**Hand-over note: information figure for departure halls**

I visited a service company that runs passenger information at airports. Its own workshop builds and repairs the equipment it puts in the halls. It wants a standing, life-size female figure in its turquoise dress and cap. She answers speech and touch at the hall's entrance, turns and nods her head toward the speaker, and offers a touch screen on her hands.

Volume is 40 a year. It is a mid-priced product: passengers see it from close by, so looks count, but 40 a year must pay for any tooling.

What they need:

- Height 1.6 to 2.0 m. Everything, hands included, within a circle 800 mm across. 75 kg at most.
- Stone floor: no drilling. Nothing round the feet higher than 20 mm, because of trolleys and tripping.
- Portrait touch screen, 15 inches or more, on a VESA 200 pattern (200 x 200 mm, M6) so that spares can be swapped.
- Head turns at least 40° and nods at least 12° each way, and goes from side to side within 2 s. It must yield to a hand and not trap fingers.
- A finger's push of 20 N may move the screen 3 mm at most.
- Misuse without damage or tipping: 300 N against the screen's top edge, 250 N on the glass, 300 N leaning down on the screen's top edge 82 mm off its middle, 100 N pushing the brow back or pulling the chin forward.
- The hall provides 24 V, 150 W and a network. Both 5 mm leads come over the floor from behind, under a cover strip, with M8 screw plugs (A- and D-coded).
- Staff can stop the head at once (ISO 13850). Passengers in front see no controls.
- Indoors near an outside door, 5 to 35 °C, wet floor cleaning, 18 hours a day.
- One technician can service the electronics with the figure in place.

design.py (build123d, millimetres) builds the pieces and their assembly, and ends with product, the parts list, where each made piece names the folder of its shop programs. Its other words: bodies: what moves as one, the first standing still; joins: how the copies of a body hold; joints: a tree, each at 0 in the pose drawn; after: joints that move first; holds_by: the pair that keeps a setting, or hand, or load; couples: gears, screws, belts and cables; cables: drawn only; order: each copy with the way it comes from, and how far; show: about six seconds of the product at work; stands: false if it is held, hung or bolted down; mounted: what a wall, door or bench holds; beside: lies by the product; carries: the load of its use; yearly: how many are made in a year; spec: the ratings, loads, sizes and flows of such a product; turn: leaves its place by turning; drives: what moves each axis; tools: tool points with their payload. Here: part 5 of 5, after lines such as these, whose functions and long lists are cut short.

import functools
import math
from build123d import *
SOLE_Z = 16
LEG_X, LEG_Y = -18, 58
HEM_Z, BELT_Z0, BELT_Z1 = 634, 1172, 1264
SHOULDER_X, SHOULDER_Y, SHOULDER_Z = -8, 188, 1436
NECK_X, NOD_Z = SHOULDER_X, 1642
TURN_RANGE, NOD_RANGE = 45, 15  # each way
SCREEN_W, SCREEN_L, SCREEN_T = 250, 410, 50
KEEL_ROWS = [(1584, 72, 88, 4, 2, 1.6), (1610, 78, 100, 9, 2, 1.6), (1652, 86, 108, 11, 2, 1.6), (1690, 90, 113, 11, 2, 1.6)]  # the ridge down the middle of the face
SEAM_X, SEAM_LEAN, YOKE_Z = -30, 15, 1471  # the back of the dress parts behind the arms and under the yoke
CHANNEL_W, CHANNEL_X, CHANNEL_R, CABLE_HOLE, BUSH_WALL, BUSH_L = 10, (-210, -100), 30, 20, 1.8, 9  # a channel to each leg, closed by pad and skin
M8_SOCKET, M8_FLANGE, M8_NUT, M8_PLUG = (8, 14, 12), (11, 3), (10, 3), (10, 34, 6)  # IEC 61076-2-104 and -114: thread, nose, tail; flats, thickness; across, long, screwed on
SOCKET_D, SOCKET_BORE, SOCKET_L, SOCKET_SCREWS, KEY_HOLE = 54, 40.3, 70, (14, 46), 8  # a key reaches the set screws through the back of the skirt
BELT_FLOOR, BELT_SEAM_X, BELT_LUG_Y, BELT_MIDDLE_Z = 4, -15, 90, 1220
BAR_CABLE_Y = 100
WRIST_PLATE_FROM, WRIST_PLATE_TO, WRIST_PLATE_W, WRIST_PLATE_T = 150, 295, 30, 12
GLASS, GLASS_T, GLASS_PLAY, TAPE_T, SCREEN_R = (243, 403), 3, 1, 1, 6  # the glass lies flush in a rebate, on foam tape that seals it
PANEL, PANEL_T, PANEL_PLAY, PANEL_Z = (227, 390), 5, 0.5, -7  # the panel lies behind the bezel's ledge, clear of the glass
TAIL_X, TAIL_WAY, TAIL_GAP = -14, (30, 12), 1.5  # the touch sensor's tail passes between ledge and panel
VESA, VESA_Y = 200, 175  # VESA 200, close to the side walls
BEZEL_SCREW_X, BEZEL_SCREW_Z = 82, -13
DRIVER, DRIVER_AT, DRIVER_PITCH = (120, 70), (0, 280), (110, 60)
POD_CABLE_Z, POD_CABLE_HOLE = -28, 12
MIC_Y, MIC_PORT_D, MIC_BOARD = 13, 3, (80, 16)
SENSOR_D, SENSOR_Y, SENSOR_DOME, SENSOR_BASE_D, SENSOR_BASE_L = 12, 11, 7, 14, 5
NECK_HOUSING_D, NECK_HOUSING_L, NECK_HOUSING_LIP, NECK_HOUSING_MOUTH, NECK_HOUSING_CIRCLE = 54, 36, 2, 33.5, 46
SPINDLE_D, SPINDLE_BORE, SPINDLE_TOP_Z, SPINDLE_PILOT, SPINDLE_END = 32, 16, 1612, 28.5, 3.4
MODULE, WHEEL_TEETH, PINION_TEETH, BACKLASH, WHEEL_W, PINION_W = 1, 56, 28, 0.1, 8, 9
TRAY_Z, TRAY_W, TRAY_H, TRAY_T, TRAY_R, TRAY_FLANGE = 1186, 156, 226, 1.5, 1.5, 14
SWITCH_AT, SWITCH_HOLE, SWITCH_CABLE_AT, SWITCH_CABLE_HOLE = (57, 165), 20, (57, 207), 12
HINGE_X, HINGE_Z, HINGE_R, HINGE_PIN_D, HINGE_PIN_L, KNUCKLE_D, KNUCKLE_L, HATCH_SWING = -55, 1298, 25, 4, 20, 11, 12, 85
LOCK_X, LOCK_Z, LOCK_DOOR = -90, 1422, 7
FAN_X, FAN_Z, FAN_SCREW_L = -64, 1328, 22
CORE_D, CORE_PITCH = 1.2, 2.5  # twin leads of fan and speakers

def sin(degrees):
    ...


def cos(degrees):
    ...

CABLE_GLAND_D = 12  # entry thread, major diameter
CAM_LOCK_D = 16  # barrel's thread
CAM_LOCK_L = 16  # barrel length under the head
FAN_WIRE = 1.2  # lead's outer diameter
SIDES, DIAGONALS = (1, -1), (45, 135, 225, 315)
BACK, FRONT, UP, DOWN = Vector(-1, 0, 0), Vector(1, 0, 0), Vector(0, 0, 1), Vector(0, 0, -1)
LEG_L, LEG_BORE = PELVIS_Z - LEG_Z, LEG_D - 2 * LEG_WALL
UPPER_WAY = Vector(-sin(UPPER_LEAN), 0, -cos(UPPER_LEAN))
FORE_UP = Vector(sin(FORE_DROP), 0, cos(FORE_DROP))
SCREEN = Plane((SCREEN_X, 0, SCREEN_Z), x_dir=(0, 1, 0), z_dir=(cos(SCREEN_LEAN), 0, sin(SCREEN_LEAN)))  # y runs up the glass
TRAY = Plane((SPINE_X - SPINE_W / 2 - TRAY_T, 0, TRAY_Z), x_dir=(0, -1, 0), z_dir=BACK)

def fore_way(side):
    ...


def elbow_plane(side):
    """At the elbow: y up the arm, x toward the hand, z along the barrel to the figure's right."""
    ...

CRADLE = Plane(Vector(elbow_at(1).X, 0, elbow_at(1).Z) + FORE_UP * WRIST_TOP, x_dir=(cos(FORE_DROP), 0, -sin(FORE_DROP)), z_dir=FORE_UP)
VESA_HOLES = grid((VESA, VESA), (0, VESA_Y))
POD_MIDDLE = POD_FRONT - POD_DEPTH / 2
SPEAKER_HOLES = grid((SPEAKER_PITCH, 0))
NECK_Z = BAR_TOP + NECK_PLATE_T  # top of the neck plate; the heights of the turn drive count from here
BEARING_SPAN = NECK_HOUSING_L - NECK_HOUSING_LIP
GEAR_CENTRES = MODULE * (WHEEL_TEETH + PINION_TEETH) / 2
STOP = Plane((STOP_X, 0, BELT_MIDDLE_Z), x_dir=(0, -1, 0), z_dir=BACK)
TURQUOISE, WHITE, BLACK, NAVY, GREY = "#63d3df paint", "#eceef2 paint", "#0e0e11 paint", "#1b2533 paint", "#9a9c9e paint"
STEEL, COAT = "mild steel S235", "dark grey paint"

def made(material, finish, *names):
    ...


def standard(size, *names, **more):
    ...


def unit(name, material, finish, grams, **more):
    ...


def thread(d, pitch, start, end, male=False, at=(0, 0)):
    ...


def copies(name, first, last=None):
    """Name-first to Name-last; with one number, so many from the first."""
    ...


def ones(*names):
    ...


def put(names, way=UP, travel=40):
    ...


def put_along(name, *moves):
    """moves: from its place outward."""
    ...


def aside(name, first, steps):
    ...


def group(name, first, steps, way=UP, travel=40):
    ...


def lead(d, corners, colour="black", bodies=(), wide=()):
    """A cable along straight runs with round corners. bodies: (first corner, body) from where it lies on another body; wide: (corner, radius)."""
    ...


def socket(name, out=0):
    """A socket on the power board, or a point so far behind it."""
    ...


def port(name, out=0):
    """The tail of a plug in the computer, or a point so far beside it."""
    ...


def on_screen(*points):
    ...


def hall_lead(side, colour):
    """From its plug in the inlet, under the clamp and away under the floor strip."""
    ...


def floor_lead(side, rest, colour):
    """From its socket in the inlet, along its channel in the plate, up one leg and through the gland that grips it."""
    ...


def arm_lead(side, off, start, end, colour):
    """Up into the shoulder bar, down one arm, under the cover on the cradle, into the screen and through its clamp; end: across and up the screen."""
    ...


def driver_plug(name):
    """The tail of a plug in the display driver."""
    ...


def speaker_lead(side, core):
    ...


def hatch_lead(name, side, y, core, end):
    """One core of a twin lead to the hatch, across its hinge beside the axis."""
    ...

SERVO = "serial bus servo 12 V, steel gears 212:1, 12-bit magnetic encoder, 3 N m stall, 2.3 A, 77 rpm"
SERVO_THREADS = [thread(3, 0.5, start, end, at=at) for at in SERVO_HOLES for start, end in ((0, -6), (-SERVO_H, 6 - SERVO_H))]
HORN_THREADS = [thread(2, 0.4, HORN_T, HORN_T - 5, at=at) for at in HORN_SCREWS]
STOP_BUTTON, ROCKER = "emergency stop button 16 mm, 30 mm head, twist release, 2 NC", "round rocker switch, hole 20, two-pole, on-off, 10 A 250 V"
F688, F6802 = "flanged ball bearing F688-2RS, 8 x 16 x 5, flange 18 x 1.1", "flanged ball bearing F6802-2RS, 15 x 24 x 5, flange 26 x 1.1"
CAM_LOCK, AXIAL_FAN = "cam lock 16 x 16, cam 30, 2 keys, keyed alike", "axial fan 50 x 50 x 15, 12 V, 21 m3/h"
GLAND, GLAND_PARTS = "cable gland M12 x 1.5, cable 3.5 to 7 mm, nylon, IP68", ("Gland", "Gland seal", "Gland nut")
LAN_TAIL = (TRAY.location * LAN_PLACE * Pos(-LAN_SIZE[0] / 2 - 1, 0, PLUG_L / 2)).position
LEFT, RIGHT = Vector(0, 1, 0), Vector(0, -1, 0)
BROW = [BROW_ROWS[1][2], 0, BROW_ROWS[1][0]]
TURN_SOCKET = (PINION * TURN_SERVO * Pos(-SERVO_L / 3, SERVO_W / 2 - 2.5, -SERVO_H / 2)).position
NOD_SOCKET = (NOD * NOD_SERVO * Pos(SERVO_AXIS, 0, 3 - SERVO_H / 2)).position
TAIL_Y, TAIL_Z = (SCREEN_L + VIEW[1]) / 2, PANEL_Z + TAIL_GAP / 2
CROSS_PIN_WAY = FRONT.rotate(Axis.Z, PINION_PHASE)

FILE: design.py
def leg_steps(k):
    return [*group(f"leg {k}", f"Foot flange-{k}", [put(f"Leg tube-{k}"), put(f"Leg bush-{k}", DOWN), put(f"Leg cap-{k}"), put([f"{part}-{k}" for part in GLAND_PARTS])]),
            put(copies("Foot screw", 4 * k - 3, 4 * k))]


def leg_shell_steps(k):
    return [put(f"Boot-{k}", UP, LEG_L + 40), put(f"Shin-{k}", UP, LEG_L), put(f"Knee-{k}", UP, LEG_L), put(copies("Leg shell screw", 2 * k - 1, 2 * k), BACK, 70)]


def bodice_steps(k, side, hand):
    return [aside(f"bodice {k}", f"{hand} bodice-1", [put(f"Chest insert-{k}", BACK)]), put_along(f"@bodice {k}", LEFT * side * 40, FRONT * 150 + UP * 60)]


def arm_steps(k, side, hand):
    across, out = elbow_plane(side).z_dir, LEFT * side
    return [
        *group(f"arm {k}", f"Arm tube-{k}", [
            put(f"Arm hub-{k}", -UPPER_WAY), put(f"Wrist plate-{k}", -FORE_UP), put(f"Cable bush-{k}", -out),
            put(f"Forearm-{k}", fore_way(side), WRIST_PLATE_TO), put(f"Forearm screw-{k}", -FORE_UP),
            put(f"Elbow cup-{k}", -across, 60), put(f"Elbow lid-{k}", across, 60), put(copies("Elbow screw", 2 * k - 1, 2 * k), across, 60), put(f"Shoulder disc-{k}", -out),
            put(f"{hand} arm cover-1", -out, 60), put(copies("Arm cover screw", 2 * k - 1, 2 * k), across * side, 60)], out, 60),
        put(copies("Shoulder screw", 4 * k - 3, 4 * k), out, 90), put(f"{hand} upper arm-1", out, 100), put(copies("Upper arm screw", 2 * k - 1, 2 * k), -elbow_plane(side).x_dir, 60)]


product = {
    "name": "Airport information humanoid",
    "yearly": 40,
    "pieces": {
        **made("PA12", TURQUOISE, "Left bodice", "Right bodice", "Rear bodice", "Hatch", "Cap"),
        **made("PA6", TURQUOISE, "Skirt"),
        **made("PA12", WHITE, "Left upper arm", "Right upper arm", "Left arm cover", "Right arm cover", "Forearm"),
        **made("PA12", BLACK, "Boot", "Knee", "Belt", "Belt cover", "Shoulder disc", "Elbow cup", "Elbow lid", "Left hand", "Right hand", "Left lead cover", "Right lead cover", "Neck sleeve", "Head"),
        **made("PA6", NAVY, "Shin"),
        **made("PA12", GREY, "Microphone pod", "Sensor pod"),
        **made("PA12", "dark grey plastic", "Head carrier", "Cable bush", "Leg bush", "Neck bush", "Inlet box", "Inlet clamp", "Lead clamp"),
        **made(STEEL, COAT, "Floor plate", "Foot flange", "Leg tube", "Hip socket", "Pelvis plate", "Spine foot", "Spine", "Shoulder bar", "Shoulder flange", "Arm hub", "Arm tube"),
        **made("structural steel S355", COAT, "Wrist plate"),
        **made(STEEL, BLACK, "Cradle", "Cradle rib", "Cradle strap"),
        **made(STEEL, "zinc steel", "Neck plate", "Leg cap", "Anchor", "Vesa plate"),
        **made("stainless steel 304", "stainless steel 304", "Plate skin", "Anchor cap", "Inlet lid"),
        **made("rubber", "black rubber", "Floor pad"),
        **made("aluminium 5052-H32", "aluminium", "Tray", "Fire guard", "Servo hanger", "Panel clamp", "Nod fork"),
        **made("aluminium 5052-H32", "#e4e6ea paint", "Screen housing"),
        **made("aluminium 6061-T6", BLACK, "Bezel"),
        **made("aluminium 6061-T6", "aluminium", "Neck housing", "Outer spacer", "Inner spacer", "Neck spindle", "Pinion housing"),
        **made("brass C360", "brass", "Turn wheel", "Drive dog"),
        **made("free-cutting steel 11SMnPb30", "steel", "Turn pinion", "Pinion spacer", "Nod axle", "Nod hub"),  # greased
        **made("felt", "black felt", "Felt ring"),
        **made("foam", "black rubber", "Glass tape"),  # closed-cell acrylic foam, adhesive on both faces
        **made("FR4", "green", "Power board"),

        # the metric screws of frame and neck are set with medium thread locker
        **standard("ISO10642 M8x14", "Anchor screw"),
        **standard("ISO10642 M4x8", "Hand screw"),
        **standard("ISO10642 M3x8", "Axle screw"),
        **standard("ISO10642 M3x10", "Neck housing screw", "Pinion housing screw"),
        **standard("ISO10642 M3x12", "Inlet screw"),
        **standard("ISO4762 M8x16", "Foot screw"),
        **standard("ISO4762 M6x12", "Spine screw", "Shoulder screw"),
        **standard("ISO4762 M4x12", "Back screw"),
        **standard("ISO4762 M4x10", "Leg shell screw", "Chest screw", "Upper arm screw", "Arm cover screw", "Forearm screw"),
        **standard("ISO4762 M4x8", "Pillar screw"),
        **standard("ISO4762 M4x6", "Neck plate screw"),
        **standard("ISO4762 M3x10", "Fork screw", "Deck screw"),
        **standard("ISO4762 M3x12", "Wheel screw"),
        **standard("ISO4762 M2x12", "Dog screw", "Horn screw"),
        **standard("ISO7380 M6x25", "Cradle screw"),
        **standard("ISO7380 M6x12", "Vesa screw"),
        **standard("ISO7380 M4x16", "Waist screw"),
        **standard("ISO7380 M4x12", "Head screw"),
        **standard("ISO7380 M4x6", "Tray screw"),
        **standard("ISO7380 M3x10", "Cheek screw"),
        **standard("ISO7380 M3x8", "Bezel screw", "Clamp screw", "Lead clamp screw"),
        **standard("ISO7380 M3x8", "Lead cover screw", finish="blackened steel"),
        **standard("ISO7380 M3x6", "Computer screw", "Board screw", "Guard screw", "Speaker screw", "Turn servo screw", "Hanger screw"),
        **standard("ISO4026 M6x8", "Hip set screw"),
        **standard("TAPPING 2.9x9.5", "Belt screw", "Seam screw", "Pod screw", "Cap screw"),
        **standard("TAPPING 2.9x9.5", "Elbow screw", finish="blackened steel"),
        **standard("TAPPING 2.9x22", "Fan screw"),
        **standard("ISO2338 6x12", "Shoulder dowel"),
        **standard("ISO2338 4x20", "Hinge pin"),
        **standard("ISO2338 3x12", "Cross pin"),
        **standard("ISO7089 M6", "Cradle washer"),
        **standard("DIN6799 6", "Pinion clip"),
        **standard("INSERT M4x8", "Chest insert", "Head insert"),
        **standard("INSERT M3x6", "Axle insert", "Inlet insert", "Deck insert"),
        **standard("CLINCH M3", "Clinch nut"),
        **standard("STANDOFF M3x8", "Standoff"),
        **standard("STANDOFF M3x6", "Touch standoff"),
        **standard("BEARING 6805", "Turn bearing outer", "Turn bearing inner"),
        **standard("BEARING 688", "Pinion bearing outer", "Pinion bearing inner"),
        "Nod bearing outer": unit(F688, "steel", "steel", 3),
        "Nod bearing inner": unit(F688, "steel", "steel", 1.4),
        "Hub bearing outer": unit(F6802, "steel", "steel", 5.2),
        "Hub bearing inner": unit(F6802, "steel", "steel", 2.7),
        "Turn stop pin": unit("hardened dowel pin 4 m6 x 16, steel, ISO 8734", "hardened steel, 60 HRC", "ground steel", 1.58),
        "Circlip": unit("shaft circlip DIN 471 25 x 1.2, groove 23.9 x 1.3", "spring steel", "blackened spring steel", 1.838),
        "Pillar": unit("hexagon standoff M4 x 30, female-female, 7 across flats, brass", "brass", "brass", 9.18, threads=[thread(4, 0.7, 0, 10), thread(4, 0.7, 30, 20)]),
        "Guard pillar": unit("hexagon standoff M3 x 20, female-female, 5.5 across flats, brass", "brass", "brass", 3.52, threads=[thread(3, 0.5, 0, 10), thread(3, 0.5, 20, 10)]),
        "Grommet": unit("rubber grommet for a 16 mm hole, 16 x 12, 2 mm panel", "rubber", "black rubber", 1.44, flexible=True),
        "Tray grommet": unit("rubber grommet for a 12 mm hole, 12 x 8, 1.5 mm panel", "rubber", "black rubber", 0.91, flexible=True),
        "Pod grommet": unit("rubber grommet for a 12 mm hole, 12 x 8, 2 mm panel", "rubber", "black rubber", 0.95, flexible=True),
        "Gland": unit(GLAND, "pa6", "light grey", 2, threads=[thread(CABLE_GLAND_D, 1.5, 1, -7, male=True)]),
        "Gland seal": unit(GLAND, "rubber", "black", 0.6),
        "Gland nut": unit(GLAND, "pa6", "light grey", 1.3),
        "Rim strip": unit("solid EPDM strip 14 x 7, cut to length", "rubber", "black rubber", 250),
        "Floor strip": unit("floor cable cover 60 x 13, rubber, cut to length", "rubber", "#d8a820 rubber", 270),
        "Supply socket": unit("M8 panel socket, A-coded, IP67, 4 pins of 4 A, two to a pole, 24 V, with 2 m lead 4 x 0.5 mm2", "brass", "nickel", 6, threads=[thread(8, 1, 0, M8_SOCKET[1], male=True)]),
        "Network socket": unit("M8 panel socket, D-coded, IP67, Ethernet, with 2 m lead Cat 5e", "brass", "nickel", 6, threads=[thread(8, 1, 0, M8_SOCKET[1], male=True)]),
        "Socket nut": unit("panel nut M8 x 1, 10 across flats", "brass", "nickel", 1, threads=[thread(8, 1, 0, M8_NUT[1])]),
        "Inlet plug": unit("moulded M8 screw-locking plug, IP67, of the hall's supply or network lead, coded as its socket", "pvc", "black plastic", 5, threads=[thread(8, 1, 0, M8_PLUG[2])]),
        "Computer": unit("fanless box computer 12 V 18 W, solid-state disk, Ethernet, Wi-Fi, micro-HDMI, USB-A and USB-C", "aluminium", "black paint", 450),
        "Lead plug": unit("moulded keyed plug of a ready-made USB or DC lead", "pvc", "black plastic", 4),
        "USB plug": unit("USB-C plug of a ready-made slim C-to-C lead, 1.5 m, moulding 10.5 x 6", "pvc", "black plastic", 2),
        "Video plug": unit("micro-HDMI plug of a ready-made slim D-to-D lead, 1.5 m, moulding 10.5 x 6", "pvc", "black plastic", 2),
        "Network plug": unit("angled RJ45 plug, wired on site", "pc", "blue plastic", 3),
        "Main switch": unit(ROCKER, "pa6", "black plastic", 4.1),
        "Main switch rocker": unit(ROCKER, "pc", "black plastic", 1.6),
        "Stop button": unit(STOP_BUTTON, "pa6", "yellow plastic", 5, threads=[thread(16, 1, -9.5, -0.5, male=True)]),
        "Stop button head": unit(STOP_BUTTON, "pa6", "red plastic", 6),
        "Stop button nut": unit(STOP_BUTTON, "pa6", "grey plastic", 1.5, threads=[thread(16, 1, -5.9, -2)]),
        "Stop button contacts": unit(STOP_BUTTON, "pa6", "grey plastic", 5),
        "Lock barrel": unit(CAM_LOCK, "zinc die-cast", "chrome", 11.6, threads=[thread(CAM_LOCK_D, 1, 0, -CAM_LOCK_L, male=True)]),
        "Lock cam": unit(CAM_LOCK, "zinc die-cast, with a zinc steel cam", "zinc steel", 16.5),
        "Lock nut": unit(CAM_LOCK, "zinc steel", "zinc steel", 2.2, threads=[thread(CAM_LOCK_D, 1, -2, -4.5)]),
        "Fan": unit(AXIAL_FAN, "pbt, glass-filled", "black plastic", 18.6),
        "Fan rotor": unit(AXIAL_FAN, "pbt, glass-filled, on a steel ring magnet", "dark grey plastic", 12.8),
        "Fan leads": unit(AXIAL_FAN, "copper wire in pvc", "red and black plastic", 0.17),
        "Speaker": unit("boxed loudspeaker 62 x 24 x 18, 4 ohm, 3 W", "abs", "black plastic", 24, threads=[thread(3, 0.5, 0, -6, at=at) for at in SPEAKER_HOLES]),
        "Display panel": unit("17.3 inch full-HD LCD panel with LED backlight, 12 V 9 W", "glass", "#d3e0f6 plastic", 560),
        "Panel pad": unit("self-adhesive EPDM foam pad 20 x 16 x 8", "foam", "black rubber", 0.4),
        "Cover glass": unit("toughened anti-glare cover glass 403 x 243 x 3 with capacitive touch sensor, edges ground", "glass", "clear", 750),
        "Display driver": unit("micro-HDMI to eDP display driver board with USB-C hub, presence input and 2 x 3 W amplifier, 12 V 9 W", "FR4", "green plastic", 48),
        "Touch controller": unit("USB capacitive touch controller board, 5 V 0.3 W", "FR4", "green plastic", 6),
        "Microphone array": unit("USB four-microphone array board with echo cancelling, 5 V 1 W", "FR4", "black plastic", 7),
        "Presence sensor": unit("PIR presence sensor, round 14 mm board behind a 12 mm dome, 5 V", "FR4", "white plastic", 2),
        "Turn servo": unit(SERVO, "aluminium", "black plastic", 76, threads=SERVO_THREADS),
        "Turn servo horn": unit(SERVO, "aluminium", "aluminium", 6, threads=HORN_THREADS),
        "Nod servo": unit(SERVO, "aluminium", "black plastic", 76, threads=SERVO_THREADS),
        "Nod servo horn": unit(SERVO, "aluminium", "aluminium", 6, threads=HORN_THREADS),
    },
    "bodies": {
        "frame": ["Floor plate-1"],
        "neck": [*ones("Neck spindle", "Circlip", "Turn wheel", "Neck sleeve", "Felt ring", "Nod fork", "Neck bush", "Nod servo", "Nod bearing outer", "Hub bearing outer", "Inner spacer"),
                 *copies("Turn bearing inner", 2), *copies("Wheel screw", 3), *copies("Fork screw", 4), *copies("Cheek screw", 4), *copies("Deck insert", 2), *copies("Deck screw", 2)],
        "pinion": [*ones("Turn pinion", "Pinion spacer", "Pinion clip", "Cross pin", "Drive dog", "Turn servo horn"), *copies("Pinion bearing inner", 2), *copies("Dog screw", 4)],
        "head": [*ones("Head carrier", "Nod servo horn", "Nod axle", "Nod hub", "Nod bearing inner", "Hub bearing inner", "Head", "Cap"), "Drive dog-2", "Cross pin-2",
                 *copies("Horn screw", 4), *copies("Axle insert", 8), *copies("Axle screw", 8), *copies("Head insert", 4), *copies("Head screw", 4), *copies("Cap screw", 2)],
        "hatch": [*ones("Hatch", "Lock barrel", "Lock nut", "Fan", "Fan rotor", "Fan leads"), *copies("Hinge pin", 2), *copies("Fan screw", 4)],
        "cam": ["Lock cam-1"],
    },
    "joins": [
        # MIG welds; holes, seats and tabs place the pieces, and a jig for each weldment sets lengths and the arms' toe-in
        *([f"{a}-{k}", f"{b}-{k}", "weld"] for k in (1, 2) for a, b in (("Leg tube", "Foot flange"), ("Arm tube", "Arm hub"), ("Wrist plate", "Arm tube"))),
        *([name, "Pelvis plate-1", "weld"] for name in copies("Hip socket", 2)),
        *([name, "Shoulder bar-1", "weld"] for name in ("Spine-1", *copies("Shoulder flange", 2))),
        ["Spine-1", "Spine foot-1", "weld"],
        *([rib, name, "weld"] for rib in copies("Cradle rib", 2) for name in ("Cradle-1", *copies("Cradle strap", 2))),
        # epoxy and elastic adhesive; the anchor caps only sit on foam tape, and are prised off
        *([name, "Floor plate-1", "glue"] for name in ("Floor pad-1", "Plate skin-1", "Rim strip-1", "Inlet box-1", *copies("Anchor cap", 4))),
        *([*ones(a, b), "glue"] for a, b in (("Cover glass", "Glass tape"), ("Glass tape", "Bezel"), ("Microphone array", "Microphone pod"), ("Presence sensor", "Sensor pod"),
                                           ("Felt ring", "Neck sleeve"), ("Neck bush", "Nod fork"))),
        *([f"{a}-{k}", f"{b}-{k}", "glue"] for k in (1, 2) for a, b in (("Leg bush", "Leg tube"), ("Leg cap", "Leg tube"), ("Cable bush", "Arm hub"))),
        *([pad, f"Panel clamp-{k // 2 + 1}", "glue"] for k, pad in enumerate(copies("Panel pad", 4))),
        *([name, "Hatch-1", "glue"] for name in copies("Hinge pin", 2)),
        *([name, "Screen housing-1", "glue"] for name in copies("Vesa plate", 4)),
        # pins, bearings, clinch parts and plugs
        *([f"Shoulder dowel-{k}", f"Shoulder flange-{k}", "press"] for k in (1, 2)),
        *([name, "Neck housing-1", "press"] for name in ("Turn stop pin-1", *copies("Turn bearing outer", 2))),
        *([name, "Neck spindle-1", "press"] for name in copies("Turn bearing inner", 2)),
        *([name, "Pinion housing-1", "press"] for name in copies("Pinion bearing outer", 2)),
        *([name, "Nod fork-1", "press"] for name in ones("Nod bearing outer", "Hub bearing outer")),
        ["Cross pin-1", "Turn pinion-1", "press"],
        *([name, half, "press"] for name, half in zip(copies("Chest insert", 2), ones("Left bodice", "Right bodice"))),  # set with heat
        *([name, "Head carrier-1", "press"] for name in (*copies("Axle insert", 8), *copies("Head insert", 4))),
        *([name, "Neck sleeve-1", "press"] for name in copies("Deck insert", 2)),
        *([name, "Inlet box-1", "press"] for name in copies("Inlet insert", 3)),
        ["Cross pin-2", "Nod hub-1", "press"],
        *([name, "Tray-1", "press"] for name in (*copies("Clinch nut", 4), *copies("Standoff", 4))),
        *([name, "Screen housing-1", "press"] for name in copies("Standoff", 5, 12)),
        *([name, "Panel clamp-1", "press"] for name in copies("Touch standoff", 2)),
        *([name, "Computer-1", "press"] for name in (*ones("Network plug", "USB plug", "Video plug"), *copies("Lead plug", 2))),  # held by the sockets' springs and latch, and pulled by hand
        *([name, "Display driver-1", "press"] for name in ("USB plug-2", "Video plug-2")),
        *([name, "Shoulder bar-1", "snap"] for name in copies("Grommet", 3)),
        *([name, "Screen housing-1", "snap"] for name in (*copies("Grommet", 4, 5), *copies("Pod grommet", 2))),
        *([name, "Tray-1", "snap"] for name in ones("Main switch", "Tray grommet")),
        ["Circlip-1", "Neck spindle-1", "snap"],
        ["Pinion clip-1", "Turn pinion-1", "snap"],
    ],
    "joints": [
        {"name": "neck turn", "type": "hinge", "on": "frame", "moves": "neck", "at": [NECK_X, 0, NECK_Z + BEARING_SPAN / 2], "axis": [0, 0, 1], "range": [-TURN_RANGE, TURN_RANGE]},
        {"name": "turn pinion", "type": "hinge", "on": "frame", "moves": "pinion", "at": [NECK_X - GEAR_CENTRES, 0, NECK_Z + NECK_HOUSING_L / 2], "axis": [0, 0, 1]},
        {"name": "neck nod", "type": "hinge", "on": "neck", "moves": "head", "at": [NECK_X, 0, NOD_Z], "axis": [0, 1, 0], "range": [-NOD_RANGE, NOD_RANGE]},
        {"name": "hatch", "type": "hinge", "on": "frame", "moves": "hatch", "at": [HINGE_X, 0, HINGE_Z], "axis": [0, -1, 0], "range": [0, HATCH_SWING], "after": {"lock": 90},
         "holds_by": ["Lock cam-1", "Rear bodice-1"]},
        {"name": "lock", "type": "hinge", "on": "hatch", "moves": "cam", "at": [LOCK_X, 0, LOCK_Z], "axis": [-1, 0, 0], "range": [0, 90], "holds_by": ["Lock cam-1", "Lock barrel-1"]},
    ],
    "couples": [{"follows": "turn pinion", "drive": "neck turn", "ratio": -WHEEL_TEETH / PINION_TEETH, "between": ["Turn pinion-1", "Turn wheel-1"]}],

    # a servo gives a third of its stall torque for good; the spur pair doubles it, less 5 %; the speeds are the controller's limits.
    # Each servo's current limit is set to that third, 1 N m (under 10 N at the chin): pushed harder, it gives way and the hard stop takes the push.
    # The controller bows the head a third of a degree less for each degree of turn, which keeps the jaw 25 from the collar.
    "drives": [{"joint": "neck turn", "by": ["Turn servo-1", "Turn servo horn-1"], "rated": 1.9, "peak": 5.7, "speed": 90, "brake": False},
               {"joint": "neck nod", "by": ["Nod servo-1", "Nod servo horn-1"], "rated": 1, "peak": 3, "speed": 60, "brake": False}],
    "tools": [{"on": "Head-1", "at": BROW, "payload_kg": 0}],  # the head only faces the passenger, and the arms carry only the screen
    # Rails, all from the power board; no two sockets of different rails take the same plug:
    #   24 V, 4.3 A  outside supply, which limits at 6.25 A > socket in the base > left leg > J1 > a 3 A fuse for each step-down converter (F7 for U1, 1.8 A; F1 for U2, 2.5 A)
    #                > a pole each of the main switch (J2). Either fuse opens from 4.05 A (97 W), which the supply gives with the other rail at work
    #   12 V, 3.2 A  U1 > 3.15 A fuse F2 > computer (J3); 2.5 A fuse F3 > display driver, panel and amplifier (J4, left arm); 0.5 A fuse F4 > fan (J5)
    #   12 V, 4.6 A  U2 > both contacts of the stop button (J6) > 2.5 A fuses F5 and F6 > turn servo (J7) and nod servo (J8, through the spindle); driver and encoder are in each servo
    #   5 V, 0.1 A   U3 > USB bridge U4, whose transmit output turns the RS-485 driver U5 round, for the servo bus
    # Signals: network > socket in the base > right leg > computer. Computer > video with sound (right arm) and USB (left arm) > display driver > panel, speakers, touch controller,
    # microphone array and presence sensor. Computer > servo bus (J9). There are no brakes.
    # The frame is tied to ground by the board's screws. Video and USB leads pass the arms with their slim plugs on; the 12 V lead follows with bare crimps.
    "cables": [
        *(hall_lead(side, colour) for side, colour in zip(SIDES, ("black", "blue"))),
        floor_lead(1, [(-30, LEG_Y + 2, TRAY_Z + 40), socket("supply", 26), socket("supply")], "black"),
        floor_lead(-1, [LAN_TAIL + DOWN * 8, LAN_TAIL], "blue"),
        lead(5, [socket("switch"), socket("switch", 18), *(TRAY.from_local_coords((*at, z)) for at, z in ((SWITCH_CABLE_AT, 23), (SWITCH_CABLE_AT, -40), (SWITCH_AT, -40), (SWITCH_AT, -22)))], "red"),
        lead(4, [socket("computer"), socket("computer", 18), socket("computer", 18) + LEFT * 35, port("power", 18), port("power")], "red"),
        lead(4, [socket("stop"), socket("stop", 27), (-30, 0, BELT_MIDDLE_Z + 35), STOP.from_local_coords((0, 7, -33))], "yellow"),
        lead(3.5, [port("board usb"), port("board usb", 22), socket("usb", 27) + LEFT * 82 + UP * 12, socket("usb", 27), socket("usb")], "grey"),
        lead(3.5, [socket("turn servo"), socket("turn servo", 30), TURN_SOCKET + BACK * 14 + DOWN * 30, TURN_SOCKET + BACK * 14, TURN_SOCKET], "orange"),
        lead(3.5, [socket("nod servo"), socket("nod servo", 18), *((NECK_X, NOD_SOCKET.Y - off, z) for off, z in ((2, SHOULDER_Z - 35), (2, NECK_Z - 8), (2, SPINDLE_TOP_Z + BUSH_L))), NOD_SOCKET],
             "orange", [(4, "neck")]),
        arm_lead(1, -2.4, [socket("display"), socket("display", 20), (SHOULDER_X - 2.4, BAR_CABLE_Y, socket("display").Z)], (DRIVER[0] / 2, DRIVER_AT[1] - 10), "red"),
        arm_lead(1, 2.4, [port("screen usb"), port("screen usb", 16)], driver_plug("screen usb"), "grey"),
        arm_lead(-1, 0, [port("video"), port("video", 16)], driver_plug("video"), "black"),
        *(hatch_lead("fan", -1, 52, core, [(FAN_X + 0.6, y, FAN_Z - core * FAN_WIRE / 2) for y in (core * CORE_PITCH / 2 - 52, -37)]) for core in SIDES),
        *(speaker_lead(side, core) for side in SIDES for core in SIDES),
        # the two leads to the lid lie in loops of 330, so that it is plugged in and unplugged beside the open housing
        lead(1, on_screen((0, 245, -38), (0, 60, -38), (0, 60, -24), (0, 150, -24), (0, 175, PANEL_Z - PANEL_T - 3), (0, 190, PANEL_Z - PANEL_T - 0.5)), "white"),
        lead(2, on_screen((TAIL_X, 306, -29), (TAIL_X, 280, -29), (-48, 220, -29), (-48, 120, -33), (-26, 120, -38), (-26, 245, -38)), "grey"),
        lead(0.3, on_screen((TAIL_X, 324, -28), (TAIL_X, TAIL_Y + 4.5, -28), (TAIL_X, TAIL_Y + 4.5, TAIL_Z), (TAIL_X, TAIL_Y - 1, TAIL_Z), (TAIL_X, TAIL_Y - 1, -GLASS_T)), "orange"),
        lead(2.5, on_screen((0, SCREEN_L + MIC_Y, -14.1), (0, SCREEN_L + MIC_Y, POD_CABLE_Z), (0, SCREEN_L - 20, POD_CABLE_Z), (36, 345, -38), (36, 315, -38)), "grey"),
        lead(2, on_screen((0, -SENSOR_Y, -16), (0, -SENSOR_Y, POD_CABLE_Z), (0, 20, POD_CABLE_Z), (32, 55, -38), (32, 245, -38)), "grey"),
    ],
    # each weldment is powder-coated before its pins, bushes, grommets and shells go on
    "order": [
        {"put": copies("Anchor", 4)},  # bonded and cured before the plate is lowered onto them
        *group("plate", "Floor plate-1", [put("Floor pad-1", DOWN), put("Plate skin-1"), put("Rim strip-1", DOWN)]),
        *group("inlet", "Inlet box-1", [put(copies("Inlet insert", 3)), *(put_along(name, FRONT * 15, UP * 30) for name in ones("Supply socket", "Network socket")),
                                        *(put_along(name, BACK * 15, UP * 30) for name in copies("Socket nut", 2))]),
        *leg_steps(1), *leg_steps(2), put(copies("Anchor screw", 4)), put(copies("Anchor cap", 4)),  # she is held before the upper body goes on
        *leg_shell_steps(1), *leg_shell_steps(2),
        *group("pelvis", "Pelvis plate-1", [put(copies("Hip socket", 2), DOWN)], UP, SOCKET_L + 30), put(copies("Hip set screw", 4), BACK),
        put("Skirt-1", UP, BELT_Z0 - HEM_Z + 20), put("Belt-1"), put(copies("Waist screw", 4), UP, 120),
        *group("spine", "Spine-1", [put("Spine foot-1", DOWN), put("Shoulder bar-1", BACK), put("Shoulder flange-1", LEFT), put("Shoulder flange-2", RIGHT), put("Shoulder dowel-1", LEFT),
                                   put("Shoulder dowel-2", RIGHT), put(copies("Grommet", 3), DOWN), put(copies("Pillar screw", 2), FRONT), put(copies("Pillar", 2), BACK)], UP, 110),
        put(copies("Spine screw", 4), UP, 110),
        *group("turn drive", "Neck housing-1", [
            put("Turn stop pin-1"), put(["Turn bearing outer-2", "Turn bearing inner-2"], DOWN), put("Outer spacer-1", DOWN), put("Inner spacer-1", DOWN),
            put(["Turn bearing outer-1", "Turn bearing inner-1"], DOWN), put("Neck plate-1", DOWN), put(copies("Neck housing screw", 4), DOWN),
            *group("pinion", "Pinion housing-1", [
                put(ones("Pinion bearing outer", "Pinion bearing inner"), DOWN), put("Pinion spacer-1"), put(["Pinion bearing outer-2", "Pinion bearing inner-2"]), put("Turn pinion-1", UP, 60),
                put("Pinion clip-1", BACK), put("Cross pin-1", CROSS_PIN_WAY)], UP, 70), put(copies("Pinion housing screw", 4), DOWN),
            *group("spindle", "Neck spindle-1", [put("Turn wheel-1", DOWN, 60), put(copies("Wheel screw", 3))], UP, 60), put("Circlip-1", DOWN)], UP, 70),
        put(copies("Neck plate screw", 4), DOWN),
        aside("tray", "Tray-1", [
            put(copies("Clinch nut", 4), FRONT), put(copies("Standoff", 4), FRONT), put("Tray grommet-1", BACK), put(ones("Main switch", "Main switch rocker"), BACK), put("Computer-1", BACK),
            put(copies("Computer screw", 4), BACK), *group("board", "Power board-1", [put(copies("Guard screw", 2), FRONT), put(copies("Guard pillar", 2), BACK)], BACK),
            put(copies("Board screw", 4), BACK), put("Fire guard-1", BACK), put(copies("Guard screw", 3, 4), BACK), put([*copies("Lead plug", 2), "USB plug-1"], LEFT),
            put(ones("Video plug", "Network plug"), RIGHT)]),
        put_along("@tray", UP * 5, BACK * 140),  # over the glands
        put(copies("Tray screw", 4), BACK, 100),
        aside("turn servo", "Servo hanger-1", [put(ones("Turn servo", "Turn servo horn"), UP, 60), put(copies("Turn servo screw", 4), DOWN), put("Drive dog-1"), put(copies("Dog screw", 4))]),
        put_along("@turn servo", DOWN * 12, BACK * 60), put(copies("Hanger screw", 4), DOWN),
        *group("belt cover", "Belt cover-1", [put(ones("Stop button", "Stop button head"), BACK), put("Stop button nut-1", FRONT), put("Stop button contacts-1", FRONT)], BACK, 80),
        put(copies("Belt screw", 2), BACK, 60),
        *bodice_steps(1, 1, "Left"), *bodice_steps(2, -1, "Right"), put(copies("Chest screw", 2), BACK, 80),
        *group("neck sleeve", "Neck sleeve-1", [
            put("Felt ring-1", DOWN), put(copies("Deck insert", 2)),
            *group("fork", "Nod fork-1", [put("Neck bush-1", DOWN), put(ones("Nod bearing outer", "Nod bearing inner"), LEFT), put(ones("Hub bearing outer", "Hub bearing inner"), RIGHT)], UP, 60),
            put(copies("Deck screw", 2), UP, 80)], UP, 130),
        put(copies("Fork screw", 4), UP, 80),
        {"group": "nod servo", "steps": [{"put": ones("Nod servo", "Nod servo horn")}, put("Drive dog-2", RIGHT), put(copies("Horn screw", 4), RIGHT)]},
        put("@nod servo", UP, 60), put(copies("Cheek screw", 4), LEFT),  # they are tightened with the nod hub pushed into the dog as a gauge
        *arm_steps(1, 1, "Left"), *arm_steps(2, -1, "Right"),
        *group("cradle", "Cradle-1", [put(copies("Cradle rib", 2), FORE_UP), put(copies("Cradle strap", 2), SCREEN.z_dir)], fore_way(1) + fore_way(-1) + FORE_UP, 60),
        put(copies("Cradle washer", 4), FORE_UP), put(copies("Cradle screw", 4), FORE_UP),
        put("Left hand-1", fore_way(1), 80), put("Right hand-1", fore_way(-1), 80), put(copies("Hand screw", 2), -FORE_UP),
        *group("screen housing", "Screen housing-1", [
            put(copies("Vesa plate", 4), SCREEN.z_dir, 60), put(copies("Standoff", 5, 12), -SCREEN.z_dir), put(copies("Grommet", 4, 5), -SCREEN.z_dir), put("Pod grommet-1", SCREEN.y_dir, 20), put("Pod grommet-2", -SCREEN.y_dir, 20),
            *group("microphone pod", "Microphone pod-1", [put("Microphone array-1", -SCREEN.y_dir)], SCREEN.y_dir), put(copies("Pod screw", 2), -SCREEN.y_dir),
            *group("sensor pod", "Sensor pod-1", [put_along("Presence sensor-1", SCREEN.z_dir * -8, SCREEN.y_dir * 40)], -SCREEN.y_dir), put(copies("Pod screw", 3, 4), SCREEN.y_dir),
            put("Display driver-1", SCREEN.z_dir, 60), put(copies("Board screw", 5, 8), SCREEN.z_dir, 60),
            put(copies("Speaker", 2), SCREEN.z_dir, 60), put(copies("Speaker screw", 4), -SCREEN.y_dir)], SCREEN.y_dir + SCREEN.z_dir, 120),
        *(put_along(f"Vesa screw-{k}", SCREEN.z_dir * -50, LEFT * x * 1.5 if y > VESA_Y else DOWN * 150) for k, (x, y) in enumerate(VESA_HOLES, 1)),  # over the forearms, or from below
        put_along("USB plug-2", LEFT * 10, SCREEN.z_dir * 50), put_along("Video plug-2", RIGHT * 10, SCREEN.z_dir * 50),
        put(copies("Lead clamp", 2), SCREEN.z_dir, 60), put(copies("Lead clamp screw", 4), SCREEN.z_dir, 60),
        *(put_along(f"{hand} lead cover-1", CRADLE.x_dir * -2.5, inward * 18, CRADLE.x_dir * -55, DOWN * 150) for hand, inward in (("Left", RIGHT), ("Right", LEFT))),
        *(put_along(name, CRADLE.x_dir * -20, DOWN * 120) for name in copies("Lead cover screw", 4)),
        *group("display", "Bezel-1", [
            put("Glass tape-1", SCREEN.z_dir), put("Cover glass-1", SCREEN.z_dir), put("Display panel-1", -SCREEN.z_dir),
            *group("upper clamp", "Panel clamp-1", [put(copies("Touch standoff", 2), SCREEN.z_dir), put(copies("Panel pad", 2), SCREEN.z_dir)], -SCREEN.z_dir),
            *group("lower clamp", "Panel clamp-2", [put(copies("Panel pad", 3, 4), SCREEN.z_dir)], -SCREEN.z_dir),
            put(copies("Clamp screw", 4), -SCREEN.z_dir), put("Touch controller-1", -SCREEN.z_dir), put(copies("Board screw", 9, 10), -SCREEN.z_dir)], SCREEN.z_dir),
        put(copies("Bezel screw", 2), SCREEN.y_dir), put(copies("Bezel screw", 3, 4), -SCREEN.y_dir),
        *group("carrier", "Head carrier-1", [put(copies("Axle insert", 4), LEFT), put(copies("Axle insert", 5, 8), RIGHT), put(copies("Head insert", 4))], UP, 70),
        put("Nod axle-1", LEFT), *group("nod hub", "Nod hub-1", [put("Cross pin-2", FRONT)], RIGHT, 50), put(copies("Axle screw", 4), LEFT), put(copies("Axle screw", 5, 8), RIGHT),
        put("Head-1", UP, 190), put(copies("Head screw", 4)), put("Cap-1"), put(copies("Cap screw", 2), BACK),
        *group("rear bodice", "Rear bodice-1", [
            aside("hatch", "Hatch-1", [put("Lock barrel-1", BACK), put("Lock nut-1", FRONT)]),
            {**put("@hatch", BACK + UP / 2, 80), "turn": {"at": [HINGE_X, 0, HINGE_Z], "axis": [0, -1, 0], "angle": 30}},
            put_along("Hinge pin-1", RIGHT * 24, FRONT * 60), put_along("Hinge pin-2", LEFT * 24, FRONT * 60), put("Lock cam-1", FRONT),
            put(ones("Fan", "Fan rotor", "Fan leads"), FRONT), put(copies("Fan screw", 4), FRONT)], BACK, 130),
        put(copies("Back screw", 2), BACK, 60), put(copies("Seam screw", 4), (-cos(SEAM_LEAN), 0, sin(SEAM_LEAN)), 90),
        *(put_along(name, BACK * 8, UP * 30) for name in copies("Inlet plug", 2)), put("Inlet clamp-1"), put("Inlet lid-1"), put(copies("Inlet screw", 3)), put("Floor strip-1"),
    ],
    "show": [{"light": True, "seconds": 0.5}, {"move": {"neck turn": -TURN_RANGE}, "seconds": 1}, {"move": {"neck turn": TURN_RANGE, "neck nod": -8}, "seconds": 1.6},
             {"move": {"neck turn": 0, "neck nod": NOD_RANGE}, "seconds": 1.1}, {"move": {"neck nod": -NOD_RANGE}, "seconds": 0.9}, {"move": {"neck nod": 8}, "seconds": 0.7}, {"move": {"neck nod": 0}, "seconds": 0.4}],
    "carries": [{"on": ["Cover glass-1"], "newtons": 20, "way": list(-SCREEN.z_dir)}],
    "stands": False,
    "mounted": copies("Anchor", 4),  # they are bonded on the hall's stone floor with epoxy, on site
    "beside": ["Floor strip-1"],  # it is taped down on site
    "spec": {"grams": 65000, "size": [None, None, SOLE_Z + 1800], "volts": 24, "watts": 105, "mates": [["Screen housing-1", "VESA 200"]],
             # a push on the brow, a tug at the chin, and a passenger who shoves the screen's top edge, presses a palm on the glass or leans on the housing
             "loads": [{"on": "Head-1", "newtons": 100, "way": list(BACK), "at": BROW},
                       {"on": "Head-1", "newtons": 100, "way": list(FRONT), "at": [KEEL_ROWS[0][2], 0, KEEL_ROWS[0][0]]},
                       {"on": "Bezel-1", "newtons": 300, "way": list(-SCREEN.z_dir), "at": list(SCREEN.from_local_coords((0, SCREEN_L - 1, 0)))},
                       {"on": "Cover glass-1", "newtons": 250, "way": list(-SCREEN.z_dir), "at": list(SCREEN.from_local_coords((0, SCREEN_L / 2, 0)))},
                       {"on": "Screen housing-1", "newtons": 300, "way": list(DOWN), "at": list(SCREEN.from_local_coords((BEZEL_SCREW_X, SCREEN_L, POD_MIDDLE)))}]},
}
